**Dancing robot toy: product brief**

**Who and why**
- For children from 4 years: a remote-controlled robot figure that dances on a table or floor.
- The buyer is a toy brand that sells through retail chains. It reopens the price every year, so savings must be built in from the start.

**What it does**
- Glides forward and back at 120 mm/s or more, and turns on the spot.
- Steps: one foot gets at least 12 mm ahead of the other, with the soles flat. The arms swing along.
- Plays music and lights its eyes.
- A child can turn the head, and it stays.

**Limits**
- 200,000 a year.
- Fits a carton insert of 235 x 150 x 100 mm (high, wide, deep).
- At most 420 g with cells.

**Must work with**
- Three AA cells, 4.5 V, as in the buyer's other toys.
- The buyer's present 38 kHz infrared remote, from 5 m and from any side.

**Use and abuse**
- Dry rooms, smooth floors, household dust.
- 30 N sideways anywhere on a foot, toe included.
- 90 N pull on an arm or leg.
- 110 N pressed on top of the head.
- A forced arm gives way and still works afterwards.
- A blocked drive must not overheat.
- The cells are reached only with a tool. A reversed cell does no harm.
- EN 71-1 and EN 62115.

**Price**
- US$5.50 ex works, without cells and remote, and 3% less each year.

**The maker**
- A toy factory with a tool room, plastics moulding, die casting, press work, painting, printing, sewing and hand assembly. Outside suppliers cover electronics, motors, wire and turned parts, fasteners, rubber, foam and packaging.

The designer's answer:

**What the brief loads**

Three cases size the structure. A push of 30 N at the toe acts 59.5 mm below the hip axis and 44 mm ahead of it, so it bends and twists the hip. A 90 N pull tries to draw a limb out. A 110 N press on the head goes down through torso, hips and feet. The drive itself needs little: at about 335 g, each foot carries 1.6 N.

**1. Two motors do the whole dance**

Separate motors for feet, legs and arms would give free choreography, but each adds gears, wires and a bridge. To save cost there are two motors, one in each foot. Driven together they glide, and driven against each other they turn the robot. When one drives and the other waits, the legs scissor. The arms are moved by the hips.

**2. Legs that scissor and return**

- The hips swing ±8°. With 51 mm from hip to ankle, one foot gets 2 x 51 x sin 8° = 14.2 mm ahead of the other.
- A rocker between the hips sends one leg back as the other goes forward, which keeps the torso upright.
- A hairpin spring holds the feet together: 193,000 x 0.8⁴ / (64 x 8.6 x 3.5) x 0.87 rad = 36 N·mm. That is 36 / (2 x 15.35) x 14 / 51 = 0.3 N at each foot.
- A foot's wheels carry 1.64 x 22.5/43 = 0.86 N. With friction near 0.75 they pull 0.65 N, enough to overcome the spring.

**3. Soles that stay flat**

A rigid ankle would tilt the shoe by 8° and lift one end of its 43 mm wheelbase by 6 mm. So each shoe pivots in its shin, and a link of the leg's length runs inside the leg, behind the motor, from torso to shoe. The four form a parallelogram. One 3 mm steel rod across the torso carries both links and stops both legs.

**4. A motor that stands in the shin**

A size 130 motor with its shaft is 34.5 mm long. Between the axle gear and the rear roller there are only 31.7 mm, before any other gear, so it can't lie flat between them. It stands upright and reaches into the shin.

- A worm would turn the corner in one stage, but it resists being driven back when a child pushes the toy along. A pinion and crown gear (10:23) let the train turn back.
- Three spur stages follow (9:27, 9:27, 9:26), for 59.8:1. At 8,000 rpm the 20 mm wheels turn at 134 rpm, or 140 mm/s.
- The motor's 1 mN·m gives 1 x 59.8 x 0.6 = 36 mN·m, or 3.6 N at the tread. The tyres slip long before it stalls.
- The gears are acetal, module 0.5. The compound gears run on 1.5 mm steel pins. The axle turns in greased holes in the ABS gearbox; rolling bearings would cost money and gain little at 134 rpm.
- The gearbox is the same for both feet, so two moulds serve all four halves.

**5. A hip that must survive a toe push**

The push makes 30 x 59.5 = 1,785 N·mm sideways and 30 x 44 = 1,320 N·mm of twist. A single 1.8 mm web would take that in bending. Instead, the leg's 9.6 mm journal runs in one web, and the hip lever's 8.5 mm sleeve runs in a second, 9.8 mm further in. The sleeve then bears 182 N vertically and 135 N level.

The journal is moulded with the leg. A steel shaft would be stronger, but adds a part and a joint, and the price decides against it. The cost is a tight spot where the key starts, 8.75 mm from the sleeve's web. On a 9 mm journal with a key 6.4 mm across its flats, the two loads would add up to about 17 + 24 = 41 MPa at the key's corner, about where ABS yields. So the journal is 9.6 mm thick and the key 7.6 mm across its flats, with 403 and 275 mm⁴ against the two loads: 182 x 8.75 x 2.93 / 403 + 135 x 8.75 x 3.8 / 275 = 12 + 16 = 28 MPa. The journal's root, cored to 4.4 mm, sees 27 MPa. The link rod's slot runs right under the journal and leaves no room for a thicker one.

**6. Arms that give way**

Each hip lever reaches up to a 15 mm crank at the shoulder, which turns ±8° into about ±16°. The arm is clamped to the crank through a squeezed O-ring, meant to slip at about 50 mN·m. A pull goes through the crank's 4.5 mm neck (90/15.9 = 5.7 MPa) and a thrust collar into the shoulder cap.

**7. A head to press, turn and see through**

The infrared receiver stands under a clear dome on the crown, where little can shade it. The dome rests on a shelf in each head half, with two gussets to a shelf: 110/4 = 27.5 N each. A foam ring, squeezed from 2 to 1.3 mm under the torso's top, holds the head where it is turned. Lugs stop it at ±20°, which spares the seven wires in the neck.

**8. Cells and current**

The cells lie side by side in a box on the back, under a door with a captive screw. Ribs stand 2.15 mm off the end walls and the contacts' dimples only 1.4 mm, so a reversed cell's flat end touches no contact.

The motors can draw 2 A at stall, and a small slide switch is rated for 0.5 A. It therefore only controls a transistor that switches the supply. The controller shuts off a motor that takes over 0.5 A for half a second, and a resettable fuse stands behind it, though it holds 1.1 A and so lets one stalled motor's 1 A pass.

Two wires enter each leg near the hip axis, where they move least, with a loop of slack. A jaw on the gearbox keeps pulls off the motor's tabs.

**Making it**

- Shells: injection-moulded ABS, 1.8 mm in head and torso and 1.5 mm in the limbs, which holds the mass down. Head, torso and arms part front from back; legs and shoes part left from right. Walls have draft, and screw posts have cored holes.
- Visor, chest shield and dome: clear blue ABS. Visor and shield have pegs that are staked.
- Levers, rocker, cranks, links, gears, wheels and rollers: moulded acetal, which runs well on ABS and steel.
- Tyres: moulded TPE, stretched on.
- Contacts: stamped brass, nickel plated. Axles: cold-headed and knurled. Springs and rod: wire. Neck ring: die-cut foam.
- Boards: FR4, made and fitted by the electronics supplier.
- Bought: motors, speaker, receiver, lamps, switch, connectors, pins, O-rings and 31 tapping screws of 2.3 mm.

**Putting it together**

1. Press pins into the gearbox base, lay in crown gear, motor, axle and the other gears, add roller and link, close it, and press on the wheels.
2. Shut the gearbox into the shoe and the shoe into the leg, then screw on the hip lever.
3. Build the head and push the neck ring on from the side.
4. Put contacts, switch and board into the rear torso.
5. Lay in both legs on their rod, then cranks, spring, rocker and head. Close the torso with four screws from behind.
6. Close the arms round the cranks. Fit cells and door.

For service, the arms come off first and then the torso's front. Staked lenses stay on.

**Check against the brief**

- Volume: 200,000 a year isn't shown. Every made part has a series process, but the moulds' cavities and cycle times must be worked out.
- Size: met, 210 x 136 x 88 mm in 235 x 150 x 100.
- Mass: about 335 g estimated; to be weighed.
- Speed: 140 mm/s at the motor's loaded speed; to be tested on tired cells.
- Step of 12 mm with flat soles: the hips allow 14.2 mm; whether the tyres grip well enough on smooth floors is to be tested.
- Turning, swinging arms, music, eyes, head that stays: provided; the head's friction is to be tested.
- 30 N on a foot: to be tested first. A push at the toe puts 28 MPa on the hip key, and ABS yields at about 41. The notch at the key's sharp step isn't in that, and the 6 mm pin beyond, if it bore alone, would see 227 x 5.55 / 21.2 = 59 MPa; both, with the sleeve's share, must be worked out before release.
- 90 N pull and 110 N press: to be tested.
- Forced arm: it slips until it is about 140 to 150° from hanging, and can't turn further. There it no longer gives way: open until the arm can turn right round or its stop is shown to hold. Slip torque and the end of its turn are to be tested.
- Blocked drive: open. Each motor needs a cut-off that works even if the controller fails; heating to be tested.
- Cells behind a tool, reversed cell harmless: met (screwed door; 0.75 mm between flat end and dimple).
- Remote from 5 m and any side: to be tested. The receiver's lens faces forward, so the back is its weak side; if the range falls short there, a second receiver must face back.
- EN 71-1 and EN 62115: to be tested.
- Household dust: to be tested; the axles' holes have no seals.
- Price: not costed, and the yearly 3% less isn't planned yet; both are due before release. Two motors, plain bearings, moulded journals and shared gearbox moulds serve it.

Weak spots, still open: moves are timed, with no position sensors, so the robot drifts over a long dance. If the motors' speeds differ by more than about 5% (an estimate), the feet part while it glides. Motors can differ by more, so they must be paired or trimmed by the controller. The gearboxes clear the floor by about 1.6 mm, so carpet is out.

design.py (build123d, millimetres) builds the pieces and their assembly, and ends with product, the parts list, where each made piece names the folder of its shop programs. Its other words: bodies: what moves as one, the first standing still; joins: how the copies of a body hold; joints: a tree, each at 0 in the pose drawn; stops: copies that meet at the end of a range; loops: pins that close a linkage; couples: gears, screws, belts and cables; rolls: how it runs on the floor; springs: their two ends; cables: drawn only; order: each copy with the way it comes from, and how far; show: about six seconds of the product at work; along: threaded on before the wire is fixed; yearly: how many are made in a year; spec: the ratings, loads, sizes and flows of such a product; drives: what moves each axis. Part 1 of 3:

FILE: design.py
"""Infrared dancing toy robot. It faces -y and +x is its left."""

import math
from bisect import bisect
from functools import cache
from itertools import accumulate

from build123d import *


FRONT, REAR, LEFT, RIGHT = (0, -1, 0), (0, 1, 0), (1, 0, 0), (-1, 0, 0)  # the ways in which half shells leave their moulds

# Mouldings
WALL, LIMB_WALL, RIB = 1.8, 1.5, 1.3
DRAFT, RIB_DRAFT, SKIN_DRAFT = 1, 0.6, 2
RELIEF, PAD, LIP = 0.5, 0.8, 0.9  # recesses and low steps; raised pads; the lip along a seam
PLAY, LEAD_IN = 0.2, 0.4  # in running fits; chamfers where pieces go together

# Screw joints for 2.3 mm tapping screws: a post with a spigot in one half, a well in the other
SCREW_D, SCREW_L, SHORT_SCREW_L, LONG_SCREW_L, PILOT_D, PILOT_DEPTH, CLEAR_D = 2.3, 8, 6, 16, 1.8, 9, 2.5
POST_D, SPIGOT, TUBE_D, WELL_D, SEAT = 5, 1, 7.4, 5, 2.6
SLIM_POST_D = 4.6  # behind face and chest, where the posts are cored down to the wall
FLANGE_HEAD_D = 7
STAKE_D, STAKE_HEAD_D, STAKE_HEAD = 2.4, 4, 1  # pegs of the lenses

# Axes
HEAD_Z, SHOULDER_Z, HIP_Z = 163.5, 112.3, 69
ANKLE = (2, 18)  # y, z
LEG_X = 31
LINK_OFFSET = (12, -6.5)  # from hip and ankle to the pins of the link that keeps the shoe level
LINK_TOP = (LINK_OFFSET[0], HIP_Z + LINK_OFFSET[1])
LINK_FOOT = (ANKLE[0] + LINK_OFFSET[0], ANKLE[1] + LINK_OFFSET[1])
HIP_SWING, NECK_TURN = 8, 20

# Head, about its centre
HEAD_HALF_WIDTH, HEAD_R = 51, 41.4
EAR_RING_X, EAR_R, EAR_FLANGE_R, EAR_FLANGE_X = 40.3, 18.9, 21, 39.9
EAR_FACE = ((45.8, EAR_R), (49, 15.3), (51.2, 10.4))  # x, radius
EAR_CAP_R, EAR_TIP_X = 10, 53.2
EYE_X, EYE_Z, LOBE_R, WAIST, LENS_R, EYE_WINDOW_R = 20.8, 1.3, 18.6, 11.8, 13.5, 12
VISOR_SUNK, VISOR_PROUD, HONEYCOMB = 0.7, 0.8, 3.4
VISOR_PEGS = ((0, EYE_Z + 8.6, 37), (0, EYE_Z - 8.6, 37.6), (35.6, EYE_Z, 24), (-35.6, EYE_Z, 24))  # x, z, depth of the seat
MOUTH = ((0, -20.8), (14, -20.8), (12.5, -26.8), (0, -29))
CROWN_HALF, CROWN_PROUD = (16.6, 26.5), 0.9
DOME_R, DOME_TOP, DOME_RIM, DOME_FLANGE_Z = 13, 46.5, 40.6, 37.6
SHELF_Z, SHELF_T, SHELF_HALF, SHELF_ROOT = 27.5, 1.2, 9, (23, 27)  # carries the dome and the receiver, and widens toward the shell to x, y
GUSSET_X, GUSSET_T, GUSSET = 6, 1.2, ((5, 26.5), (38, 11))  # two under each shelf, for a push of 110 N on the dome; y, z of the free edge
HEAD_SCREWS, HEAD_REACH = [(x, z) for x in (-29, 29) for z in (-24.5, 24.5)], 11.5  # the rear half's tubes reach so far into the front one
EYE_BOARD, EYE_BOARD_Y, EYE_SCREW_X, EYE_PADS = (54, 14, 1.2), 23, 4.5, (1.27, -4.8)
SPEAKER_D, SPEAKER_Z, SPEAKER_Y = 28, -8, 30
RECEIVER = (6, 3.4, 19)  # with its lead spacer
NECK_R, NECK_FLANGE_R, NECK_FOAM, NECK_LUG = 9, 13, 2, (17.5, 6)  # lugs: reach, width
NECK_RING_MOUTH, NECK_RAMP = 11, (1.3, 0.7)  # the ramp that squeezes the ring on its way in: long, high

# Torso. Rows: z, from, to, depth, fullness
CHEST = ((51.5, -11, 11, 10.5, 2.3), (54, -18.5, 18.5, 17.5, 2.4), (59, -24.5, 24.5, 23.5, 2.5), (68, -29, 29, 28, 2.7), (80, -32, 32, 30.8, 2.9),
         (95, -33.5, 33.5, 32, 3), (106, -33.5, 33.5, 30.3, 3), (114, -32.5, 32.5, 26.3, 3), (120, -30.5, 30.5, 21.6, 3), (125, -26.5, 26.5, 16.5, 3))
BACK = tuple((z, a, b, depth, n) for (z, a, b, _, n), depth in zip(CHEST, (11, 17.5, 22.5, 25, 26, 26, 26, 24.5, 22, 17)))
TORSO_TOP = CHEST[-1][0]
CAP_X, CAP_R, CAP_BAND = 33, 13.5, (36.5, 40.3, 108)  # band: from x, to x, above z
YOKE = ((0, 127), (31, 127), (31, 115.6), (25.5, 114.4), (18.5, 112.8), (13.6, 115.7), (0, 114.2))
COLLAR = ((0, 127), (19, 127), (15, 121.2), (0, 119.1))
DOT, DOT_D = (18.7, 116.9), 4.4
FLANK = ((36, 93.5), (28.5, 89.5), (23.5, 85), (20, 79), (18, 71), (14.3, 63.5), (7, 57), (0, 56))  # lower edge of the breastplate
SHIELD = ((0, 111.8), (11, 111), (20.5, 108.2), (24.3, 104), (25.5, 97.5), (23.5, 92.5), (17.5, 85.3), (10.8, 78.7), (5.3, 75.2), (0, 74))
SHIELD_SUNK, SHIELD_PROUD, SHIELD_LEDGE, SHIELD_GRID = 0.6, 1, 6, 3.4
SHIELD_PEGS = ((21, 103.5, 23), (-21, 103.5, 23), (0, 77.2, 27))  # x, z, depth of the seat
HIP_OPENING = ((17.6, 48), (17.8, 55), (19.6, 59.5), (21.6, 62), (22, 70), (25, 75), (31, 80.5), (42, 82), (42, 48))
TORSO_SCREWS = [(s * x, z) for s in (-1, 1) for x, z in ((28.4, 99.5), (9, 57.2))]
HIP_WEB_X, SHOULDER_WEB_X, WEB = 18, 21, 1.8

# Battery bay for three IEC LR6 (AA) cells, 14.5 x 50.5 at most and 49.2 long at least
CELL_D, CELL_L, CELL_PITCH = 14.3, 50.3, 14.8
BAY, BAY_Z, BAY_FLOOR, BAY_RIM, BOX_WALL = (45, 56), 91.8, 16.8, 32, 1.5
CELL_Y = BAY_FLOOR + CELL_PITCH / 2
BAY_BACK = BAY_FLOOR - BOX_WALL
DOOR_T, DOOR_SCREW_Z, DOOR_LUG, DOOR_WASHER = 1.6, 59.4, (5, 1.4), (4.2, 0.5)
STRIP, CONTACT_W, CONTACT_H, DIMPLE = 0.3, 13.3, 13.6, (1.8, 1.1)  # dimple: across its top, high
BARB, BARB_ROOT, BARB_GAP, BARB_ANGLE, BARB_BEND_R = (1.3, 4), 3, 0.6, 16, 0.6
SPRING_D, SPRING_WIRE, SPRING_COILS, SPRING_FREE = 5, 0.45, 3, 7.2  # presses with 4.7 N, and 3.1 on the shortest cell
SPRING_L = BAY[1] - 2 * STRIP - DIMPLE[1] - CELL_L
SOLDER_TAB, SOLDER_HOLE, TAB_ROOT, TAB_ANGLE = (3, 5.5), 1.2, 0.5, 45  # the tab is bent away from the link rod

# Slide switch SS-12D00 and main board
SWITCH_AT, SWITCH, SWITCH_Y, SWITCH_TRAVEL, SWITCH_PITCH, KNOB = (-27.6, 88), (3.7, 8.6, 3.5), 6, 2, 2.5, (1.5, 3)
CAP_BASE, CAP_BLADE, OVERTRAVEL = (3.5, 4.4, 3.5), (2.3, 3.4, 10.9), 0.4
BOARD, BOARD_Z, BOARD_Y, BOARD_HOLES = (26, 41, 1.2), 99, 9.5, ((-9.3, 17.3), (9.3, -17.3))
SOCKETS = {"supply": (4, -3.5, -17.2), "head": (7, 0, 10), "left motor": (2, 8.5, -11.5), "right motor": (2, -8.5, -11.5)}  # JST PH: pins, place on the board

# Linkage in the torso, sized for a child's 30 N on a foot and a pull of 90 N on a limb
HIP_D, HIP_FLATS, HIP_PIN_D, STRUT_D, STRUT_END = 9.6, 7.6, 6, 8, 7
SLEEVE_D, SLEEVE_END, INNER_WEB_X, INNER_WEB = 8.5, 6.2, 8.2, 3.2
SLEEVE_SEAT_X, SLEEVE_SEAT_TOP = 7.4, 1.2  # the front half's web that closes the sleeve's bearing, and how far it rises past the hip
LEVER_T, LEVER_W, FORK_W, ROCKER_Y, BALL_D = 3.2, 7, 11.6, 14, 4.6
LEVER_X = HIP_WEB_X - WEB / 2 - 0.15 - LEVER_T / 2
ROCKER_T, ROCKER_TOP = 3.6, 9
ROD_D, ROD_L, LINK_T, LINK_W, LINK_BOW = 3, 72, 5, 4, ((13.8, 35), (15.6, 49.3), (12.3, 56))

# Hairpin spring on the rocker's post. Its 36 mN m of preload hold the legs side by side up to 0.3 N at each foot, or 5% between the motors' speeds; the tyres pull with 0.65 N
HAIRPIN_R, HAIRPIN_WIRE, HAIRPIN_TURNS, HAIRPIN_PITCH, HAIRPIN_LEG, HAIRPIN_FREE = 4.3, 0.8, 3.5, 0.85, 10, 50  # free: degrees
ROCKER_BLADE, FIXED_BLADE = (5.3, 6.6), (7.7, 8.9)  # between its legs: from, to above the hips
BLADE_L, BLADE_LEDGE, HAIRPIN_FLOAT = 6.9, (11.2, 1), 0.35  # the rocker's blade; the ledge at its root: wide, high; the room behind the coil

# Shoulder crank, and the O-ring clutch on which a forced arm slips at about 50 mN m
JOURNAL_D, THRUST_D, CRANK_R, CRANK_PIN_D = 7, 12, 15, 3
CLUTCH_D, CLUTCH_CORD, ARM_WEB, ARM_SLIP = 4.5, 1.5, 2.4, (-141, 149)
CLUTCH_X, THRUST_X = CAP_X + CAP_R, CAP_X + math.sqrt((CAP_R - WALL - 0.15) ** 2 - (THRUST_D / 2) ** 2)
ARM_WEB_X = CLUTCH_X + 0.8 * CLUTCH_CORD  # its inner face, which squeezes the ring by 20%

# Left arm. Rows: z, from x, to x, depth, fullness
UPPER_ARM = ((85, 43, 64.3, 11, 2.3), (88, 41.7, 65.6, 12.3, 2.3), (96, 39.5, 67, 13, 2.3), (104, 38, 65.6, 12.3, 2.2), (111, 38, 61.3, 10.5, 2.2), (116, 38.5, 55.3, 8.6, 2.1), (120.3, 40, 47, 4.6, 2))
HAND = ((63.5, 54, 62, 9.5, 2.8), (65.5, 50, 64.8, 11.8, 2.8), (69, 47, 66.2, 12.8, 2.8), (75, 45, 66.8, 13, 2.7), (81, 46, 65.6, 11.8, 2.6), (87, 47, 62.6, 9, 2.4))
ARM_PLATE = ((70, 91.5), (47, 91.5), (42.5, 99), (40, 123), (70, 123))
STRIPE = ((47.5, 94.2), (65, 97), (62.8, 105), (47.5, 96.8))
CUFF = ((56, 83.2), (70, 83.2), (70, 67.8), (56, 68.6))
CUFF_X = 60.8
FINGER_SLANT, FINGER_D, FINGER_TIP_D, FINGER_L = 40, 5.2, 3.2, 10
FINGER_TIPS = ((53, 8.4, 60.8), (53.5, 0, 60))  # x, y, z in each half
THUMB_TIP = (44.3, 8.8, 67.6)
ARM_SCREW, HAND_PIN = (55, 97), (57, 74)

# Left leg, about its centre plane. Rows: z, from y, to y, depth, fullness
THIGH = ((57, -16.5, 18, 10, 2.5), (62, -17, 18.5, 10.5, 2.5), (68, -17, 18.5, 10.5, 2.4), (72.5, -14, 16, 10, 2.3), (75.5, -9.5, 11.5, 8, 2.2), (77, -5.5, 6.5, 5, 2))
INNER_THIGH = tuple((z, a, b, 0.82 * depth, n) for z, a, b, depth, n in THIGH)
KNEE = ((45.5, -19.5, 20, 11.8, 2.6), (50, -20.5, 21, 12.5, 2.6), (55, -20.5, 21, 12.5, 2.5), (59.5, -18, 19.3, 11, 2.5))
SHIN = ((6, -32.5, 28.5, 22.1, 2.7), (18, -32, 28, 22.1, 2.6), (30, -29.8, 26, 19.2, 2.3), (40, -25, 23.2, 15.2, 2.3), (48, -18.8, 19.3, 11.2, 2.5))
TOE_ARCH = ((-36, 32), (-29.5, 30.3), (-23, 26), (-18, 20.2), (-14.3, 13.7), (-10.8, 7))
HEEL_ARCH = ((9, 7), (13.5, 13), (16.5, 22), (22, 27.5), (32, 30))
SHIN_BAND = ((-36, 43), (-25, 40), (-20.5, 35.5), (-16.5, 30), (-12.5, 22.4), (-7.7, 14), (-1, 8.8))
SHIN_PAD, KNEE_PAD = ((-2, 42), (10, 42), (12, 28), (-4.8, 28)), ((-13.5, 57), (13.5, 57), (13, 47.3), (-13, 47.3))
DASHES, DASH = ((-14.5, 35.3), (-12, 31)), (5, 1.4)
ANKLE_DISC_R, ANKLE_DISC_X, ANKLE_PEG_D, ANKLE_PEG_X = 7.8, 23.2, 6, 21
HIP_SCREW, HIP_SEAT, BARREL_D, BARREL = (-15.6, 69.5), 1.3, 8, (4.4, 6.1)  # barrel: outward, inward
SHIN_SCREWS, SHIN_WELL_D = ((-19.4, 34.4), (21, 33.6)), 5.6
WIRE_D, WIRE_NOTCH, WIRE_NOTCH_W = 0.9, (-7.8, 72), 3  # open to the seam, so that the plugged lead is laid in

# Shoe, about its centre plane
SHOE = ((2, -44.8, 31, 18.4, 2.7), (4, -46, 32, 19.3, 2.7), (12, -44.8, 32, 18.9, 2.7), (16, -42.3, 31, 17.9, 2.7), (20, -38, 28.5, 16.9, 2.7), (24, -30.5, 24, 14.6, 2.7), (26.5, -22.5, 19, 11, 2.7))
WELT = ((-50, 12.5), (-40, 12.6), (-31, 13.6), (-25, 16), (-21, 19.5))  # its upper edge, round the toe cap
SHOE_MOUTH = ((-27.3, 30), (-27.3, 21.2), (-21.5, 21.2), (-16, 23), (20.5, 23), (22, 30))
SHOE_SCREWS = ((-38, 6), (24, 16.5))  # driven from the inner side

# Wheel drive: 10:23, 9:27, 9:27 and 9:26 give 59.8:1. With all play taken up, each mesh keeps a contact ratio of 1.1
MODULE, PRESSURE_ANGLE, SHIFT, PINION_SHIFT, BACKLASH, GEAR_FACE = 0.5, 20, 0.35, 0.2, 0.1, 2
PINION_TEETH, CROWN_TEETH, SECOND_TEETH, THIRD_TEETH, AXLE_TEETH = 10, (23, 9), (27, 9), (27, 9), 26
CROWN_ROWS, CROWN_ROOT = ((5.6, 2.27), (6.1, 2.12), (6.6, 2.2)), 3.22  # radius, and how far tip and root lie from the motor's axis
WHEEL_D, RIM_D, WHEEL_X, WHEEL_W, TYRE_W, ROLLER_D, ROLLER_W = 20, 16, 9.1, 4.6, 3, 9, 10
WHEEL_DISH = (1.9, 6.5, 0.6)  # in the inner face, for the gate's vestige: from radius, to radius, depth
AXLE_D, AXLE_L, AXLE_SEAT_D, AXLE_COLLAR = 2, 25, 2.4, (3.6, -6.2, -5.2)  # collar: diameter, from x, to x
GEAR_PIN_D, PIN_D, PIN_L, PIN_SLOT = 1.5, 2, 16, 0.15  # slot: how far the link's and the roller's pins may lie fore or aft in the cover
GEAR_PLAY, CROWN_FLOAT, GATE_DISH = 0.1, 0.05, 0.4  # in the gears' bores and at the axle; behind the crown; the recess for a gate's vestige
KNURL_FIT, PINION_FIT, PIN_FIT, STRETCH = 0.05, 0.03, 0.02, 0.06  # how tight on the diameter; the share by which the tyres are stretched
MOTOR_D, MOTOR_FLATS, MOTOR_L, MOTOR_NOSE_D, MOTOR_CAP_D, MOTOR_SHAFT, MOTOR_Z = 20.1, 15.1, 25, 6.15, 10, (2, 9.5), 24  # size 130
CASE_ROOM, CASE_WALL = MOTOR_FLATS / 2 + 0.1, 1.2
CASE_SCREWS, CASE_PEGS, CASE_PEG_D = ((-29.6, 16), (7.3, 6.3)), ((-6, 9), (18.5, 10)), 3
WIRE_JAW, WIRE_GRIPS, WIRE_GRIP_D = (2, 52.6, 56), (53.6, 55), 0.8  # pinches the motor's leads between base and cover: width, from z, to z; its grooves
CROWN_AT, ROLLER_AT = (-2.5, 11), (22.5, ROLLER_D / 2)
CROWN_X, SECOND_X, THIRD_X, AXLE_GEAR_X = -4.5, 3.4, 0.6, -4  # the wheels' right-hand faces
CROWN_L, PINION_L, AXLE_FACE = 10.1, 5, 4  # the last stage is wide enough for a stalled motor
SECOND_L, THIRD_L = GEAR_FACE + 1.2, AXLE_FACE + 0.8  # their pinions
CROWN_HUB, THIRD_HUB = (6, 4), (3, 3.2)  # diameter, length; the slim one passes the second wheel


def step(at, distance, angle):
    return at[0] + distance * math.cos(math.radians(angle)), at[1] + distance * math.sin(math.radians(angle))


SECOND_WAY, THIRD_WAY = 160, 150
SECOND_AT = step(CROWN_AT, MODULE * (CROWN_TEETH[1] + SECOND_TEETH[0]) / 2, SECOND_WAY)
THIRD_AT = step(SECOND_AT, MODULE * (SECOND_TEETH[1] + THIRD_TEETH[0]) / 2, THIRD_WAY)
LAST_CENTRES = MODULE * (THIRD_TEETH[1] + AXLE_TEETH) / 2
AXLE_WAY = 180 + math.degrees(math.asin((THIRD_AT[1] - WHEEL_D / 2) / LAST_CENTRES))
AXLE_AT = step(THIRD_AT, LAST_CENTRES, AXLE_WAY)


# Smooth bodies

def even(rows, count):
    """Rows at even steps, on curves that pass through the given ones and never overshoot them."""
    steps = [math.hypot(b[0] - a[0], max(abs(v - u) for u, v in zip(a[1:4], b[1:4]))) for a, b in zip(rows, rows[1:])]
    rates = [[(v - u) / h for u, v in zip(a, b)] for a, b, h in zip(rows, rows[1:], steps)]
    slopes = [rates[0], *([2 * p * q / (p + q) if p * q > 0 else 0 for p, q in zip(a, b)] for a, b in zip(rates, rates[1:])), rates[-1]]
    out = []
    for i in range(count):
        s, k = i * sum(steps) / (count - 1), 0
        while k < len(steps) - 1 and s > steps[k]:
            s, k = s - steps[k], k + 1
        t, h = s / steps[k], steps[k]
        out.append([(1 + 2 * t) * (1 - t) ** 2 * a + t * (1 - t) ** 2 * h * p + t * t * (3 - 2 * t) * b + t * t * (t - 1) * h * q for a, b, p, q in zip(rows[k], rows[k + 1], slopes[k], slopes[k + 1])])
    return out


def grown(rows, grow, ends):
    """The rows of the surface that lies grow outside them; ends says how far the bottom and the top move out."""
    fine = even(rows, 60)
    low, high = rows[0][0] - ends[0], rows[-1][0] + ends[1]
    levels = sorted({low, high, *(r[0] for r in rows if low + 1.5 < r[0] < high - 1.5)})
    columns = []
    for i, way in ((1, -1), (2, 1), (3, 1)):
        line = []
        for a, r, b in zip([fine[0], *fine], fine, [*fine[1:], fine[-1]]):
            lean = math.atan2(way * (b[i] - a[i]), b[0] - a[0])
            z = r[0] - grow * math.sin(lean)
            if not line or z > line[-1][0]:
                line.append((z, r[i] + way * grow * math.cos(lean)))
        columns.append(line)
    columns.append([(r[0], r[4]) for r in fine])

    def read(line, z):
        k = min(max(bisect([p[0] for p in line], z), 1), len(line) - 1)
        (z0, a), (z1, b) = line[k - 1], line[k]
        return a + (b - a) * (z - z0) / (z1 - z0)

    return [(z, *(read(line, z) for line in columns)) for z in levels]


def arch(u0, u1, high, n, foot):
    """Points and end tangents of half a section: u0 to u1 wide at foot, rising to high with draft. n: 2 an ellipse, 3 full."""
    half, rise = (u1 - u0) / 2, high - foot
    lean = rise * math.tan(math.radians(SKIN_DRAFT))
    turns = [k * math.pi / 200 for k in range(201)]
    lifts = [math.sin(t) ** (2 / n) if 0 < k < 200 else 0 for k, t in enumerate(turns)]
    fine = [Vector((u0 + u1) / 2 + (half - lean * r) * math.copysign(abs(math.cos(t)) ** (2 / n), math.cos(t)), foot + rise * r) for t, r in zip(turns, lifts)]
    run = [0, *accumulate((b - a).length for a, b in zip(fine, fine[1:]))]
    spots = [(bisect(run, s := run[-1] * k / 10) - 1, s) for k in range(1, 10)]
    points = [fine[0], *(fine[i] + (fine[i + 1] - fine[i]) * ((s - run[i]) / (run[i + 1] - run[i])) for i, s in spots), fine[-1]]
    return points, [Vector(-lean, way * rise).normalized() * (run[-1] / 10) for way in (1, -1)]


@cache
def half_body(rows, pull, grow=0, ends=None, count=12):
    """Half of a smooth body, lofted up Z through rows (z, from, to, depth, n): from and to lie on the parting, depth is along the pull.
    grow moves its surface out; a body that is shrunk is a room, and reaches 1 past the parting. The flat ends have draft."""
    pull = Vector(pull)
    across = Vector(abs(pull.Y), abs(pull.X), 0)
    levels = even(grown(rows, grow, ends or (grow, grow)), count)
    with BuildPart() as body:
        sections = []
        for k, (z, *size) in enumerate(levels):
            up = pull + Vector(0, 0, math.tan(math.radians(DRAFT)) * (1 - 2 * k / (count - 1)))
            points, ways = arch(*size, -1 if grow < 0 else 0)
            points = [across * p.X + up * p.Y + Vector(0, 0, z) for p in points]
            curve = Edge.make_spline(points, [across * w.X + up * w.Y for w in ways], parameters=list(range(len(points))), scale=False)
            sections.append(Face(Wire([curve, Edge.make_line(points[-1], points[0])])))
        loft(sections, clean=False)
    return body.part.solid()


@cache
def spheroid(grow=0):
    """The head's form, grow outside its skin."""
    with BuildPart() as body:
        with BuildSketch():
            Ellipse(HEAD_HALF_WIDTH + grow, HEAD_R + grow)
            split(bisect_by=Plane.XZ)
        revolve(axis=Axis.X)
    return body.part.solid().rotate(Axis.X, 90)


def ball(at, radius):
    """A sphere with its poles on X."""
    return Solid.make_sphere(radius, Plane(at, x_dir=(0, 0, 1), z_dir=(1, 0, 0)))


# Features. Places are (across, z) on the parting, and heights count along the pull.

def spot(pull, at, height=0):
    return Vector(abs(pull[1]) * at[0], abs(pull[0]) * at[0], at[1]) + Vector(pull) * height


def stud(pull, at, d, low, high, draft=0):
    """A round of diameter d at low; with draft it widens toward high."""
    base, length = Plane(spot(pull, at, low), z_dir=Vector(pull) * math.copysign(1, high - low)), abs(high - low)
    if not draft:
        return Solid.make_cylinder(d / 2, length, base)
    return Solid.make_cone(d / 2, d / 2 + length * math.tan(math.radians(draft)), length, base)


def prism(pull, sketch, low, high, draft=0):
    """The sketch, true at low, drawn to high; with draft it widens toward high."""
    plane = Plane.XZ if pull[1] else Plane.YZ
    way, length = plane.z_dir.dot(Vector(pull)), abs(high - low)
    if draft > 0:
        sketch, low, high = wider(sketch, length * math.tan(math.radians(draft))), high, low
    with BuildPart() as body:
        extrude(sketch, amount=length, dir=(0, 0, 1), taper=abs(draft))
        if (high - low) * way < 0:
            mirror(about=Plane.XY, mode=Mode.REPLACE)
    return body.part.moved(plane.offset(low * way).location)


def wider(sketch, by):
    with BuildSketch() as result:
        add(sketch)
        offset(amount=by, kind=Kind.INTERSECTION)
    return result.sketch


def polygon(points, radius=0):
    with BuildSketch() as result:
        with BuildLine():
            turning = sum(a[0] * b[1] - b[0] * a[1] for a, b in zip(points, [*points[1:], points[0]]))
            Polyline(*points[::1 if turning > 0 else -1], close=True)
        make_face()
        if radius:
            fillet(result.vertices(), radius)
    return result.sketch


def oblong(u0, u1, v0, v1, radius=0):
    return polygon(((u0, v0), (u1, v0), (u1, v1), (u0, v1)), radius)


def around(at, width, height, radius=0):
    return oblong(at[0] - width / 2, at[0] + width / 2, at[1] - height / 2, at[1] + height / 2, radius)


def curved(curve, *corners):
    """A face bounded by a smooth curve and straight lines through the corners."""
    with BuildSketch() as result:
        with BuildLine():
            Spline(*curve)
            Polyline(curve[-1], *corners, curve[0])
        make_face()
    return result.sketch


def flipped(points):
    return [(-u, v) for u, v in points]


def symmetric(half):
    """Both sides of an outline that starts and ends on the middle line."""
    return [*half, *flipped(half[-2:0:-1])]


def stadium(a, b, width):
    with BuildSketch() as result:
        SlotCenterPoint(((a[0] + b[0]) / 2, (a[1] + b[1]) / 2), b, width)
    return result.sketch


def common(body, *others):
    with BuildPart() as result:
        add(body)
        for other in others:
            add(other, mode=Mode.INTERSECT)
    return result.part


def less(body, *tools):
    with BuildPart() as result:
        add(body)
        if tools:
            add(tools, mode=Mode.SUBTRACT)
    return result.part


def joined(*bodies):
    with BuildPart() as result:
        add(bodies)
    return result.part


def mirrored(body, about=Plane.YZ):
    with BuildPart() as result:
        mirror(body, about=about)
    return result.part


def turned(profile, axis=Axis.Z):
    """A body of revolution from (radius, height) points."""
    with BuildPart() as body:
        with BuildSketch(Plane.XZ):
            add(polygon(profile))
        revolve(axis=axis)
    return body.part


def pilot(pull, at, mouth, end, most=PILOT_DEPTH):
    """A cored hole for a tapping screw, at its size 3 in from the mouth."""
    way, depth = math.copysign(1, end - mouth), min(abs(end - mouth), most)
    return stud(pull, at, PILOT_D + 10 * math.tan(math.radians(RIB_DRAFT)), mouth - 2 * way, mouth + depth * way, -RIB_DRAFT)


def posts(pull, places, low=-SPIGOT, high=45):
    """Screw posts; in a shallow room their pilot holes end at its wall."""
    return [less(stud(pull, at, POST_D, low, high, RIB_DRAFT), pilot(pull, at, max(low, -SPIGOT), high + 1)) for at in places]


def stepped_posts(pull, places, high=45):
    """Pairs of slim posts for long screws: a clearance bore, and under it the pilot hole."""
    neck = LONG_SCREW_L - SCREW_L - SPIGOT
    left = [less(stud(pull, at, SLIM_POST_D, -SPIGOT, high, RIB_DRAFT), joined(stud(pull, at, CLEAR_D, neck, -2, RIB_DRAFT), pilot(pull, at, neck, 45, LONG_SCREW_L))) for at in places if at[0] > 0]
    return [*left, *map(mirrored, left)]


def tubes(pull, places, d=WELL_D, low=-2, high=45):
    return [stud(pull, at, d + TUBE_D - WELL_D, low, high, RIB_DRAFT) for at in places]


def funnel(pull, at, d, mouth, way=1, size=LEAD_IN):
    """The lead-in of a hole that runs along the pull from its mouth, or with way = -1 against it."""
    return stud(pull, at, d - 0.1, mouth + way * (size + 0.05), mouth - way * 0.1, 45)


def wells(pull, places, d=WELL_D, post_d=POST_D, reach=0):
    """What a screw needs in the half that its head bears on: the well, the clearance hole and the seat of the post's spigot. reach: how far past the parting its tube ends."""
    return [joined(stud(pull, at, d, SEAT - reach, 50, RIB_DRAFT), stud(pull, at, CLEAR_D, -reach, SEAT + 1 - reach), stud(pull, at, post_d + PLAY, -1 - reach, SPIGOT - reach),
                   funnel(pull, at, post_d + PLAY, -reach, size=0.3)) for at in places]


def rib(pull, u0, u1, v0, v1, low=-2, high=45):
    return prism(pull, oblong(u0, u1, v0, v1), low, high, RIB_DRAFT)


def web_pair(pull, x, thickness, z0, z1, **span):
    return [rib(pull, s * x - thickness / 2, s * x + thickness / 2, z0, z1, **span) for s in (-1, 1)]


def layer(pull, low, high):
    return prism(pull, oblong(-80, 80, -80, 140), low, high)


def stake_pegs(pegs, staked):
    """Pegs behind a lens: with their heads as staked, or as long as they are moulded."""
    spare = STAKE_HEAD * (STAKE_HEAD_D / (STAKE_D - 0.15)) ** 2
    if not staked:
        return [stud(FRONT, (x, z), STAKE_D, seat + 6, seat - spare, -RIB_DRAFT) for x, z, seat in pegs]
    return [joined(stud(FRONT, (x, z), STAKE_D, seat + 6, seat - 0.5, -RIB_DRAFT), stud(FRONT, (x, z), STAKE_HEAD_D, seat - STAKE_HEAD, seat)) for x, z, seat in pegs]


# Head

NECK_TOP = TORSO_TOP + 0.05 - HEAD_Z  # the head's underside
NECK_FLANGE_TOP = TORSO_TOP - WALL - 0.65 * NECK_FOAM - HEAD_Z  # squeezes the foam ring by a third


def goggles(grow=0):
    """Two round lobes and the hollow arcs of the waist between them."""
    waist_r = (EYE_X ** 2 + WAIST ** 2 - LOBE_R ** 2) / (2 * (LOBE_R - WAIST))
    share = (LOBE_R + grow) / (LOBE_R + waist_r)
    x, z = EYE_X * (1 - share), (WAIST + waist_r) * share
    with BuildSketch() as outline:
        with BuildLine():
            for s in (-1, 1):
                ThreePointArc((s * x, EYE_Z + z), (s * (EYE_X + LOBE_R + grow), EYE_Z), (s * x, EYE_Z - z))
                ThreePointArc((-x, EYE_Z + s * z), (0, EYE_Z + s * (WAIST + grow)), (x, EYE_Z + s * z))
        make_face()
    return outline.sketch


def crown_prism(grow=0):
    """The crown panel's outline, standing on Z with draft."""
    with BuildPart() as body:
        for z, more in ((SHELF_Z + 0.5, grow + 0.2), (DOME_TOP, grow - 0.15)):
            x, y = CROWN_HALF[0] + more, CROWN_HALF[1] + more
            with BuildSketch(Plane.XY.offset(z)) as plan:
                Polygon((x, 0), (x - 0.6, y), (0.6 - x, y), (-x, 0), (0.6 - x, -y), (x - 0.6, -y), align=None)
                fillet([v for v in plan.vertices() if abs(v.Y) > 1], 13 + more)
        loft(ruled=True)
    return body.part


def ear_bore():
    return stud(LEFT, (0, 0), 2 * EAR_R + PLAY, -60, 60)


def neck_bore():
    return Solid.make_cylinder(NECK_R - WALL, 20, Plane.XY.offset(NECK_FLANGE_TOP - 5))


def head_side(pull, floor=NECK_TOP, low=0):
    """One side of the parting, above the head's flat underside."""
    return prism(pull, oblong(-60, 60, floor, 60), low, 50, -RIB_DRAFT)


def head_skin(pull):
    """Half of the head as a solid, with the raised rings round the ears and the neck's tube, flange and stop lugs."""
    ring_r = HEAD_R * math.sqrt(1 - (EAR_RING_X / HEAD_HALF_WIDTH) ** 2)
    rings = [common(spheroid(RELIEF), stud(LEFT, (0, 0), 2 * ring_r - 10, s * (EAR_RING_X - 5), s * 60, 45)) for s in (-1, 1)]
    flange = oblong(-20, 20, NECK_FLANGE_TOP - WALL, NECK_FLANGE_TOP)
    with BuildPart() as skin:
        add([spheroid(), *rings])
        add(head_side(pull), mode=Mode.INTERSECT)
        add(common(Solid.make_cylinder(NECK_R, 6, Plane.XY.offset(NECK_FLANGE_TOP - 0.5)), head_side(pull, -60)))
        plan = joined(Solid.make_cylinder(NECK_FLANGE_R, 20, Plane.XY.offset(-50)), Solid.make_box(2 * NECK_LUG[0], NECK_LUG[1], 20, Plane((-NECK_LUG[0], -NECK_LUG[1] / 2, -50))))
        add(common(plan, prism(pull, flange, 0, 15, -RIB_DRAFT)))
    return skin.part


def head_half(pull, inside):
    """The shell with what both halves share: seats for ears and crown, and the shelf under the dome on its gussets."""
    ear_stops = [rib(pull, s * (EAR_FLANGE_X - 0.3) - RIB * (s > 0), s * (EAR_FLANGE_X - 0.3) + RIB * (s < 0), -13, 13, low=9) for s in (-1, 1)]
    plan = symmetric([(x, pull[1] * y) for x, y in ((0, 0.05), (SHELF_HALF, 0.05), (SHELF_HALF + 0.2, GUSSET[0][0]), SHELF_ROOT, (SHELF_ROOT[0], 40), (0, 40))])
    with BuildPart() as shelf:
        extrude(polygon(plan), amount=HEAD_R, dir=(0, 0, 1))
        add(rib(pull, -25, 25, SHELF_Z - 0.15 - SHELF_T, SHELF_Z - 0.15, low=0), mode=Mode.INTERSECT)
    slope = prism(LEFT, polygon([(pull[1] * y, z) for y, z in (*GUSSET, (GUSSET[1][0], GUSSET[0][1]))]), -10, 10)
    gussets = [common(web, slope) for web in web_pair(pull, GUSSET_X, GUSSET_T, GUSSET[1][1], SHELF_Z, low=GUSSET[0][0] - 1)]
    with BuildPart() as room:
        add(spheroid(-WALL))
        add(head_side(pull, NECK_TOP + WALL, -1), mode=Mode.INTERSECT)
        add([*ear_stops, shelf.part, *gussets, *inside], mode=Mode.SUBTRACT)
    with BuildPart() as half:
        add(head_skin(pull))
        if pull == FRONT:
            add(common(spheroid(-LIP - 0.05), layer(pull, -LIP, 0.2), head_side(pull, NECK_TOP + WALL + 1, -2)))
        else:
            add(common(spheroid(0.03 - LIP), layer(pull, -1, LIP + 0.1), head_side(pull, NECK_TOP + WALL + 0.8, -2)), mode=Mode.SUBTRACT)
        add(room.part, mode=Mode.SUBTRACT)
        add([less(ear_bore(), stud(LEFT, (0, 0), 60, -EAR_FLANGE_X - 1, EAR_FLANGE_X + 1)), crown_prism(0.15), neck_bore()], mode=Mode.SUBTRACT)
        add(prism(pull, around((0, SHELF_Z), RECEIVER[0] + PLAY, 6), -1, (RECEIVER[1] + PLAY) / 2), mode=Mode.SUBTRACT)
    return half.part


@cache
def make_head_front():
    board_posts = posts(FRONT, [(s * EYE_SCREW_X, EYE_Z) for s in (-1, 1)], low=EYE_BOARD_Y)
    peg_seats = [stud(FRONT, (x, z), POST_D, seat, 45, DRAFT) for x, z, seat in VISOR_PEGS]
    screw_posts = [less(stud(FRONT, at, SLIM_POST_D, HEAD_REACH - SPIGOT, 45, RIB_DRAFT), pilot(FRONT, at, HEAD_REACH - SPIGOT, 45)) for at in HEAD_SCREWS]
    with BuildPart() as front:
        add(head_half(FRONT, [*screw_posts, *board_posts, *peg_seats]))
        add(less(prism(FRONT, goggles(0.15), 10, 50), spheroid(-VISOR_SUNK - 0.05)), mode=Mode.SUBTRACT)
        add(less(prism(FRONT, polygon(symmetric(MOUTH)[1:], 0.8), 10, 50), spheroid(-RELIEF)), mode=Mode.SUBTRACT)
        add([stud(FRONT, (s * EYE_X, EYE_Z), 2 * EYE_WINDOW_R, 24.5, 50) for s in (-1, 1)], mode=Mode.SUBTRACT)
        add([stud(FRONT, (x, z), STAKE_D + PLAY, seat - 1, 50) for x, z, seat in VISOR_PEGS], mode=Mode.SUBTRACT)
    return front.part


@cache
def make_head_rear():
    at = (0, SPEAKER_Z)
    ring = less(stud(REAR, at, SPEAKER_D + 2.8, SPEAKER_Y - 2.5, 45, RIB_DRAFT), stud(REAR, at, SPEAKER_D + 0.3, 20, SPEAKER_Y), stud(REAR, at, SPEAKER_D - 1.6, 20, 50, -RIB_DRAFT))
    sound_holes = [stud(REAR, step(at, radius, 360 * k / count), 1.8, 32, 50) for radius, count in ((0, 1), (4.8, 6), (9.6, 12)) for k in range(count)]
    with BuildPart() as rear:
        add(head_half(REAR, [*tubes(REAR, HEAD_SCREWS, low=-HEAD_REACH), ring]))
        add(tubes(REAR, HEAD_SCREWS, low=-HEAD_REACH, high=LIP + 0.1))
        add([*wells(REAR, HEAD_SCREWS, post_d=SLIM_POST_D, reach=HEAD_REACH), *sound_holes], mode=Mode.SUBTRACT)
    return rear.part


@cache
def make_visor(staked=True):
    lenses = [common(spheroid(VISOR_PROUD + 0.4), stud(FRONT, (s * EYE_X, EYE_Z), 2 * LENS_R, 10, 50)) for s in (-1, 1)]
    cells = [step((i * HONEYCOMB, 0), k * HONEYCOMB, 60) for i in range(-3, 4) for k in range(-3, 4) if abs(i + k) <= 3]
    with BuildSketch() as honeycomb:  # spreads the light, on the lenses' inner faces
        with Locations((-EYE_X, EYE_Z), (EYE_X, EYE_Z)):
            with Locations(*cells):
                Circle(HONEYCOMB / 2 - 0.45)
    with BuildPart() as visor:
        add(common(spheroid(VISOR_PROUD), prism(FRONT, goggles(), 10, 50)))
        add(lenses)
        add(spheroid(-VISOR_SUNK), mode=Mode.SUBTRACT)
        add(common(prism(FRONT, honeycomb.sketch, 10, 50), spheroid(0.4 - VISOR_SUNK)), mode=Mode.SUBTRACT)
        add([common(peg, spheroid()) for peg in stake_pegs(VISOR_PEGS, staked)])
    return visor.part


def make_ear():
    """Z is the head's X. The flange lies between the shell and its stop ribs."""
    groove = (4, 6)
    with BuildPart() as ear:
        with BuildSketch(Plane.XZ):
            with BuildLine():
                outer = [(r, x) for x, r in EAR_FACE]
                inner = [(r - 1.2, x - 1) for x, r in EAR_FACE]
                ThreePointArc(*outer)
                ThreePointArc(*inner)
                Polyline(outer[0], (EAR_R + 0.05, EAR_FLANGE_X + RIB), (EAR_FLANGE_R, EAR_FLANGE_X + RIB), (EAR_FLANGE_R, EAR_FLANGE_X), (inner[0][0] + 0.1, EAR_FLANGE_X), inner[0])
                Polyline(outer[2], (EAR_CAP_R, EAR_TIP_X - 0.9), (EAR_CAP_R - 1, EAR_TIP_X - 0.3), (groove[1], EAR_TIP_X), (groove[1] - 0.3, EAR_TIP_X - RELIEF), (groove[0] + 0.3, EAR_TIP_X - RELIEF),
                         (groove[0], EAR_TIP_X), (0, EAR_TIP_X), (0, EAR_TIP_X - WALL), (EAR_CAP_R - 1.8, EAR_TIP_X - WALL), inner[2])
            make_face()
        revolve(axis=Axis.Z)
    return ear.part


@cache
def make_crown_panel():
    with BuildPart() as panel:
        add(common(spheroid(CROWN_PROUD), crown_prism()))
        add(common(spheroid(-WALL - 0.1), crown_prism(1.6), Solid.make_box(60, 26, 60, Plane((-30, -13, 0)))))  # flanges under the shell
        add(spheroid(-WALL - 0.1 - RIB), mode=Mode.SUBTRACT)
        add(common(spheroid(CROWN_PROUD - WALL), crown_prism(-RIB)), mode=Mode.SUBTRACT)
        Cylinder(DOME_R + 0.15, 100, mode=Mode.SUBTRACT)
    return panel.part


def make_crown_dome():
    """The infrared window. Its flange lies under the panel, and its skirt stands on the head's shelves."""
    inner_r, flange_r = DOME_R - RIB, DOME_R + 1.6
    with BuildPart() as dome:
        with BuildSketch(Plane.XZ):
            with BuildLine():
                TangentArc((0, DOME_TOP), (DOME_R - 0.05, DOME_RIM), tangent=(1, 0))
                TangentArc((0, DOME_TOP - 1.4), (inner_r - 0.25, DOME_RIM - 0.4), tangent=(1, 0))
                Line((0, DOME_TOP), (0, DOME_TOP - 1.4))
                Polyline((DOME_R - 0.05, DOME_RIM), (DOME_R, DOME_FLANGE_Z), (flange_r, DOME_FLANGE_Z), (flange_r, DOME_FLANGE_Z - RIB), (DOME_R + 0.1, DOME_FLANGE_Z - RIB),
                         (DOME_R - 0.05, SHELF_Z + 0.05), (inner_r, SHELF_Z + 0.05), (inner_r - 0.25, DOME_RIM - 0.4))
            make_face()
        revolve(axis=Axis.Z)
    return dome.part


# Torso

BAY_TOP, BAY_BOTTOM = BAY_Z + BAY[1] / 2, BAY_Z - BAY[1] / 2
NECK_LEVEL, NECK_RING_BORE = HEAD_Z + NECK_FLANGE_TOP, 2 * NECK_R + PLAY
WEB_FOOT, ROD_SLOT_Z = 58.6, LINK_TOP[1] - (ROD_D + PLAY) / 2
ROCKER_FACES = (ROCKER_Y - ROCKER_T / 2 - PLAY, ROCKER_Y + ROCKER_T / 2 + PLAY)  # between which the rocker turns
HAIRPIN_Y = ROCKER_FACES[0] - BLADE_LEDGE[1] - HAIRPIN_WIRE / 2 - 0.1  # of its front leg
HAIRPIN_RISE, BLADE_HALF = HAIRPIN_TURNS * HAIRPIN_PITCH, HAIRPIN_R - HAIRPIN_WIRE / 2


def shield_outline(grow=0):
    rim = Edge.make_spline([Vector(at) for at in symmetric(SHIELD)], periodic=True)
    with BuildSketch() as outline:
        with BuildLine():
            Spline(*(rim @ (k / 48) + (rim % (k / 48)).rotate(Axis.Z, 90) * grow for k in range(48, 0, -1)), periodic=True)
        make_face()
    return outline.sketch


def caps(grow=0):
    return [ball((s * CAP_X, 0, SHOULDER_Z), CAP_R + grow) for s in (-1, 1)]


def hip_openings(pull):
    return [prism(pull, polygon(points, 1.5), -2, 45, DRAFT) for points in (HIP_OPENING, flipped(HIP_OPENING))]


def torso_bores():
    """The seats of the neck and of the shoulder cranks, half in each shell."""
    return [Solid.make_cylinder(NECK_R + PLAY / 2, WALL + 1.51, Plane.XY.offset(TORSO_TOP - WALL - 1.5)), stud(LEFT, (0, SHOULDER_Z), JOURNAL_D + PLAY, -50, 50)]


def neck_ramp(pull):
    """Under the top wall, along the parting and round the neck's seat."""
    (run, rise), under, bore = NECK_RAMP, TORSO_TOP - WALL, NECK_R + PLAY / 2
    edge = polygon([(pull[1] * y, under + z) for y, z in ((-run / 2, -rise / 2), (1.5 * run, -rise / 2), (-run / 2, 1.5 * rise))])
    return joined(prism(LEFT, edge, -NECK_FLANGE_R - 0.2, NECK_FLANGE_R + 0.2), turned(((0, under - 0.4 * rise), (bore + 1.4 * run, under - 0.4 * rise), (bore - 0.2 * run, under + 1.2 * rise), (0, under + 1.2 * rise))))


def neck_stops(pull):
    """Two ribs under the top wall, cut where the neck's lugs meet them."""
    turn = NECK_TURN * pull[1]
    sweep = Solid.make_box(30, 20, 20, Plane((0, pull[1] * (NECK_LUG[1] / 2 - 10) - 10, NECK_LEVEL - 10))).rotate(Axis.Z, turn)
    stop = less(rib(pull, NECK_FLANGE_R + 0.5, NECK_FLANGE_R + 0.5 + RIB, NECK_LEVEL - WALL + 0.3, TORSO_TOP), sweep)
    return [stop, mirrored(stop)]


def bearing_webs(pull, x, thickness, z0, z1):
    """Their edges on the parting are chamfered, and lead in between a limb's collars."""
    nose = [prism(pull, oblong(s * x - thickness / 2, s * x + thickness / 2, z0, z1), 0.6, -0.1, -27) for s in (-1, 1)]
    return [joined(*pair) for pair in zip(web_pair(pull, x, thickness, z0, z1, low=0.6), nose)]


def torso_half(rows, pull, inside):
    """The shell with what both halves share: shoulder caps, bearing webs, hip openings and the neck's seat."""
    side = prism(pull, oblong(-60, 60, 90, 140), 0, 40)
    webs = [*bearing_webs(pull, HIP_WEB_X, WEB - 0.05, WEB_FOOT, HIP_Z + 11), *bearing_webs(pull, SHOULDER_WEB_X, WEB - 0.15, SHOULDER_Z - 6, TORSO_TOP)]
    bands = [less(prism(pull, oblong(s * CAP_BAND[0], s * CAP_BAND[1], CAP_BAND[2], 130, 1), 1.5, 20), cap) for s, cap in zip((-1, 1), caps(-RELIEF))]
    hip_bores = [stud(LEFT, (0, HIP_Z), HIP_D + PLAY, s * (HIP_WEB_X - 3), s * (HIP_WEB_X + 3)) for s in (-1, 1)]
    with BuildPart() as room:
        add([half_body(rows, pull, -WALL), *caps(-WALL)])
        add([*webs, *neck_stops(pull), *inside], mode=Mode.SUBTRACT)
    with BuildPart() as half:
        add([half_body(rows, pull), *(common(cap, side) for cap in caps())])
        add(room.part, mode=Mode.SUBTRACT)
        add([*bands, *hip_openings(pull), *torso_bores(), neck_ramp(pull), *hip_bores], mode=Mode.SUBTRACT)
    return half.part


@cache
def make_torso_front():
    peg_seats = [stud(FRONT, (x, z), POST_D, seat, 45, DRAFT) for x, z, seat in SHIELD_PEGS]
    keeper = (SWITCH_AT[0] - 0.7, SWITCH_AT[1] - 2.5, SWITCH_AT[1] + 3.5)  # holds the switch in its pocket
    rocker_socket = less(joined(stud(FRONT, (0, HIP_Z), POST_D + 3, ROCKER_FACES[1], 45, RIB_DRAFT), rib(FRONT, -RIB / 2, RIB / 2, 56, HIP_Z, low=ROCKER_FACES[1] + 1)),
                         stud(FRONT, (0, HIP_Z), POST_D + 0.3, ROCKER_Y, 46, -RIB_DRAFT))
    sleeve_bed = HIP_Z - (SLEEVE_D + PLAY) / 2
    sleeve_room = joined(stud(LEFT, (0, HIP_Z), SLEEVE_D + PLAY, -12, 12), prism(FRONT, oblong(-12, 12, sleeve_bed + 0.02, HIP_Z + 6), -4, 0.2))
    sleeve_seats = [less(web, sleeve_room) for web in web_pair(FRONT, SLEEVE_SEAT_X, WEB - 0.2, WEB_FOOT, HIP_Z + SLEEVE_SEAT_TOP)]  # close the hips' inner bearings
    ties = [rib(FRONT, x - RIB / 2, x + RIB / 2, z - 6, z - 1.9, low=0.3) for x, z in TORSO_SCREWS if z < BAY_Z]  # from the lower posts to the floor
    pads = [(prism(FRONT, polygon(symmetric(YOKE)[1:]), -1, 45), PAD, 0.6), (prism(FRONT, polygon(symmetric(COLLAR)[1:]), 10, 45), 2 * PAD, 0.3),
            *((stud(FRONT, at, DOT_D, 10, 45), 2 * PAD, 0.3) for at in (DOT, *flipped([DOT])))]
    with BuildPart() as front:
        add(torso_half(CHEST, FRONT, [*stepped_posts(FRONT, TORSO_SCREWS), *peg_seats, rocker_socket, rib(FRONT, -36, *keeper, low=-SWITCH_Y), *sleeve_seats, *ties]))
        add([*stepped_posts(FRONT, TORSO_SCREWS, high=0), rib(FRONT, keeper[0] - RIB, *keeper, low=-SWITCH_Y, high=0)])
        add(web_pair(FRONT, HIP_WEB_X, WEB - 0.4, ROD_SLOT_Z + 0.2, ROD_SLOT_Z + ROD_D, low=(ROD_D + PLAY) / 2 - LINK_TOP[0], high=0.7))  # tongues that shut the link rod in
        add(web_pair(FRONT, SLEEVE_SEAT_X, WEB - 0.3, ROD_SLOT_Z + 0.1, sleeve_bed - 0.02, low=-3, high=0))  # and those that carry the levers' sleeves
        for outline, height, drop in pads:
            add(less(common(half_body(CHEST, FRONT, height, (0, -drop)), outline), half_body(CHEST, FRONT, -RELIEF), *caps(-RELIEF)))
        flanks = curved([*FLANK, *flipped(FLANK[-2::-1])], (-36, 45), (36, 45))
        add(less(prism(FRONT, flanks, -0.5, 45), half_body(CHEST, FRONT, -RELIEF, (1, 1))), mode=Mode.SUBTRACT)
        add(less(prism(FRONT, shield_outline(0.15), 15, 45), half_body(CHEST, FRONT, -SHIELD_SUNK - 0.06)), mode=Mode.SUBTRACT)
        add(prism(FRONT, shield_outline(-SHIELD_LEDGE), 20, 45), mode=Mode.SUBTRACT)
        add([stud(FRONT, (x, z), STAKE_D + PLAY, seat - 1, 45) for x, z, seat in SHIELD_PEGS], mode=Mode.SUBTRACT)
    return front.part


@cache
def make_chest_shield(staked=True):
    field = shield_outline(-SHIELD_LEDGE + 1).face()
    with BuildSketch() as grid:  # the texture on its inner face
        with Locations(*(at for i in range(-8, 9) for k in range(14) if field.is_inside((*(at := (i * SHIELD_GRID, SHIELD[-1][1] + k * SHIELD_GRID)), 0)))):
            Rectangle(SHIELD_GRID - 1, SHIELD_GRID - 1)
    with BuildPart() as shield:
        add(common(half_body(CHEST, FRONT, SHIELD_PROUD), prism(FRONT, shield_outline(), 15, 45)))
        add(half_body(CHEST, FRONT, -SHIELD_SUNK), mode=Mode.SUBTRACT)
        add(common(prism(FRONT, grid.sketch, 15, 45), half_body(CHEST, FRONT, 0.4 - SHIELD_SUNK)), mode=Mode.SUBTRACT)
        add([common(peg, half_body(CHEST, FRONT)) for peg in stake_pegs(SHIELD_PEGS, staked)])
    return shield.part


def box_outline(grow=0):
    return around((0, BAY_Z), BAY[0] + 2 * (BOX_WALL + grow), BAY[1] + 2 * (BOX_WALL + grow), 2 + grow)


def bay():
    """The cells' room, less the T-ribs behind which the contacts slide in. They keep a cell's flat end off the dimple, so a reversed cell makes no contact."""
    lips = []
    for end, way in ((BAY_BOTTOM, 1), (BAY_TOP, -1)):
        for x in (-1.5 * CELL_PITCH, way * CELL_PITCH / 2, 1.5 * CELL_PITCH):
            stem = (CELL_PITCH - CONTACT_W - 0.3) / 2
            tee = [(x - stem, -1), (x + stem, -1), (x + stem, 1), (x + 2, 1), (x + 2, 2.15), (x - 2, 2.15), (x - 2, 1), (x - stem, 1)]
            lips.append(prism(REAR, polygon([(u, end + way * v) for u, v in tee]), BAY_FLOOR - 1, BAY_RIM - 3.5, -RIB_DRAFT))
    dividers = [rib(REAR, x - RIB / 2, x + RIB / 2, BAY_Z - 18, BAY_Z + 18, BAY_FLOOR + 3, BAY_FLOOR - 1) for x in (-CELL_PITCH / 2, CELL_PITCH / 2)]
    return less(prism(REAR, around((0, BAY_Z), *BAY), BAY_FLOOR, 40, RIB_DRAFT), *lips, *dividers)


def lug_slots():
    """Through the box's top wall, for the door's lugs."""
    return [Solid.make_box(DOOR_LUG[0] + 0.4, DOOR_LUG[1] + 0.2, 6, Plane((s * CELL_PITCH / 2 - DOOR_LUG[0] / 2 - 0.2, BAY_RIM - DOOR_LUG[1] - 0.1, BAY_TOP - 1))) for s in (-1, 1)]


def switch_recess(grow=0):
    return prism(REAR, around(SWITCH_AT, 5 + 2 * grow, 9 + 2 * grow, 1), SWITCH_Y + SWITCH[2] + CAP_BASE[2] + 1.5 - grow, 35, DRAFT)

def rocker_post_core(grow=0):
    return stud(REAR, (0, HIP_Z), 3.6 + grow, 4 - ROCKER_Y - grow / 2, BAY_FLOOR + 1, RIB_DRAFT)


def switch_pocket():
    """Steps for the switch, its cap's base and the cap's blade, with room past both ends of the travel."""
    top, stroke = SWITCH_Y + SWITCH[2], SWITCH_TRAVEL + 2 * OVERTRAVEL
    steps = ((SWITCH[0] + PLAY, SWITCH[1] + PLAY, top), (CAP_BASE[0] + 0.3, CAP_BASE[1] + stroke, top + CAP_BASE[2] + 0.4), (CAP_BLADE[0] + 0.4, CAP_BLADE[1] + stroke, top + CAP_BLADE[2]))
    return [prism(REAR, around(SWITCH_AT, width, length), SWITCH_Y, end) for width, length, end in steps]


def linkage_slots(side):
    """Open to the front: the link rod's slot in both webs, and the fork for the hip lever's sleeve in the inner one."""
    outer, inner = (side * (HIP_WEB_X - 2), side * (HIP_WEB_X + 6)), (side * (INNER_WEB_X - 3), side * (INNER_WEB_X + 6))
    end, radius = LINK_TOP[0] + (ROD_D + PLAY) / 2, (SLEEVE_D + PLAY) / 2
    cuts = ((outer, ROD_SLOT_Z, ROD_SLOT_Z + ROD_D + PLAY, end), (outer, LINK_TOP[1], HIP_Z - 3, 3.3), (inner, ROD_SLOT_Z, HIP_Z - 3, end + 0.2), (inner, LINK_TOP[1], HIP_Z + radius, 0))
    flares = [prism(LEFT, polygon(((mouth - 0.5, lip + 1.3 * way), (mouth + 3, lip - 0.45 * way), (mouth - 0.5, lip - 0.45 * way))), *span)  # lead the rod in
              for span, mouth, lip, way in ((outer, -0.5, ROD_SLOT_Z, -1), (inner, -0.5, ROD_SLOT_Z, -1), (outer, 2.3, ROD_SLOT_Z + ROD_D + PLAY, 1))]
    return [*(prism(REAR, oblong(*span, z0, z1), high, -4, RIB_DRAFT) for span, z0, z1, high in cuts), stud(LEFT, (0, HIP_Z), 2 * radius - 0.01, *inner), *flares]


def hairpin_seat():
    """The fixed blade between the hairpin's legs, the web that ties it to the rocker's post, and the step that stops the coil."""
    coil_end = HAIRPIN_RISE - 0.75 * HAIRPIN_PITCH + HAIRPIN_WIRE / 2 + HAIRPIN_FLOAT - HAIRPIN_Y  # over the post, three quarters of a turn from the rear leg
    web_start = ROCKER_T / 2 + BLADE_L + 0.6 - ROCKER_Y
    return [rib(REAR, -BLADE_HALF + 0.04, BLADE_HALF - 0.04, *(HIP_Z + z for z in FIXED_BLADE), low=0.1 - ROCKER_FACES[0], high=BAY_BACK),
            rib(REAR, -0.5, 0.5, HIP_Z + 3, HIP_Z + FIXED_BLADE[0] + 0.5, low=web_start, high=BAY_BACK), rib(REAR, -0.45, 0.45, HIP_Z + 3, HIP_Z + ROCKER_BLADE[0] - 0.5, low=coil_end, high=web_start + 0.4)]


@cache
def make_torso_rear():
    """The back and all that is in it"""
    switch_block = prism(REAR, oblong(-36, -BAY[0] / 2 - 1, SWITCH_AT[1] - 5.8, SWITCH_AT[1] + 5.8), SWITCH_Y + 1, 35, RIB_DRAFT)
    board_places = [(x, BOARD_Z + z) for x, z in BOARD_HOLES]
    door_screw, washer_seat = (0, DOOR_SCREW_Z), BAY_RIM - DOOR_WASHER[1] - PLAY
    fork_top = BOARD_Z - BOARD[1] / 2 - 0.7
    with BuildPart() as box:
        add(prism(REAR, box_outline(0.2), BAY_BACK, BAY_RIM + DOOR_T, -DRAFT))
        add(prism(REAR, oblong(-30, 30, 50, BAY_TOP + 0.1), BAY_RIM, 40), mode=Mode.SUBTRACT)
        add(prism(REAR, stadium(door_screw, (0, BAY_BOTTOM - BOX_WALL), DOOR_WASHER[0] + 2.4), BAY_RIM, 18, DRAFT))
        add(half_body(BACK, REAR, -WALL / 2), mode=Mode.SUBTRACT)
        add(common(prism(REAR, box_outline(0.3), BAY_BACK, 30, RIB_DRAFT), half_body(BACK, REAR, -RELIEF)))
    ties = [prism(REAR, around((x - math.copysign(3, x), z), 4, 6), BAY_BACK, 30, RIB_DRAFT) for x, z in TORSO_SCREWS if z > BAY_Z]  # from the upper wells to the box
    ties += [rib(REAR, x - 2.4, x + 2.4, z - 6, z - 2.5) for x, z in TORSO_SCREWS if z < BAY_Z]  # and from the lower ones to the floor
    with BuildPart() as rear:
        add(torso_half(BACK, REAR, [*tubes(REAR, TORSO_SCREWS), *ties, switch_block, *web_pair(REAR, INNER_WEB_X, INNER_WEB, WEB_FOOT, fork_top)]))
        add([box.part, *web_pair(REAR, INNER_WEB_X, INNER_WEB - 0.1, HIP_Z, fork_top - 0.05, low=-2.5, high=0)])
        add(posts(REAR, board_places, BOARD_Y, BAY_BACK))
        add([stud(REAR, (-x, z), 2.5, BOARD_Y, BAY_BACK, DRAFT) for x, z in board_places])
        add([stud(REAR, (0, HIP_Z), POST_D + 2, -ROCKER_FACES[0], BAY_BACK, RIB_DRAFT), stud(REAR, (0, HIP_Z), POST_D, -ROCKER_FACES[0], -ROCKER_FACES[1] - 3, -RIB_DRAFT)])
        chamfer(rear.faces().sort_by(Axis.Y)[0].edges(), 0.5)
        add(hairpin_seat())
        add([bay(), rocker_post_core(), switch_recess(), *lug_slots(), *wells(REAR, TORSO_SCREWS, post_d=SLIM_POST_D)], mode=Mode.SUBTRACT)
        add([pilot(REAR, door_screw, washer_seat, washer_seat - 8), stud(REAR, door_screw, DOOR_WASHER[0] + 0.3, washer_seat, BAY_RIM + 1)], mode=Mode.SUBTRACT)
        add([prism(REAR, around((s * CELL_PITCH, BAY_BOTTOM - 1), DOOR_LUG[0] + 0.4, 4), BAY_RIM - DOOR_LUG[1] - 0.1, BAY_RIM + 1, DRAFT) for s in (-1, 1)], mode=Mode.SUBTRACT)
        add([*linkage_slots(1), *linkage_slots(-1), *switch_pocket()], mode=Mode.SUBTRACT)
        add([prism(REAR, around((way * CELL_PITCH, end + way * 2), SOLDER_TAB[0] + 0.6, 4), BAY_BACK - 1, BAY_FLOOR + 1) for end, way in ((BAY_BOTTOM, 1), (BAY_TOP, -1))], mode=Mode.SUBTRACT)
    return rear.part


def make_battery_door():
    """Ribbed, with two lugs at the top, and a screw tab and two keys at the bottom. Lugs and keys also lie over the contacts"""
    half = BAY[0] / 2 + BOX_WALL - 0.1
    outer = BAY_RIM + DOOR_T
    with BuildPart() as door:
        add(prism(REAR, oblong(-half, half, BAY_BOTTOM - BOX_WALL + 0.1, BAY_TOP - 0.1, 1.8), BAY_RIM, outer))
        add(prism(REAR, stadium((0, BAY_BOTTOM + 3), (0, DOOR_SCREW_Z), 8), BAY_RIM, outer))
        chamfer(door.faces().sort_by(Axis.Y)[-1].edges(), 0.5)
        add([prism(REAR, stadium((-15, z), (15, z), 4.5), outer, outer + 0.7, -30) for z in (BAY_Z - 19, BAY_Z - 10, BAY_Z - 1)])
        add([prism(REAR, around((s * CELL_PITCH / 2, BAY_TOP - 0.6), DOOR_LUG[0], 3.6, 0.6), BAY_RIM - DOOR_LUG[1], BAY_RIM) for s in (-1, 1)])
        add([prism(REAR, around((s * CELL_PITCH, BAY_BOTTOM), DOOR_LUG[0], 2.4, 0.6), BAY_RIM - DOOR_LUG[1], BAY_RIM) for s in (-1, 1)])
        add([prism(REAR, around((s * CELL_PITCH / 2, BAY_Z), RIB, 36), BAY_RIM - 2.5, BAY_RIM) for s in (-1, 1)])
        add(stud(REAR, (0, DOOR_SCREW_Z), CLEAR_D, BAY_RIM - 1, outer + 1), mode=Mode.SUBTRACT)
    return door.part


def dimples(cells):
    return [((k - (cells - 1) / 2) * CELL_PITCH, CELL_Y - BAY_FLOOR) for k in range(cells)]
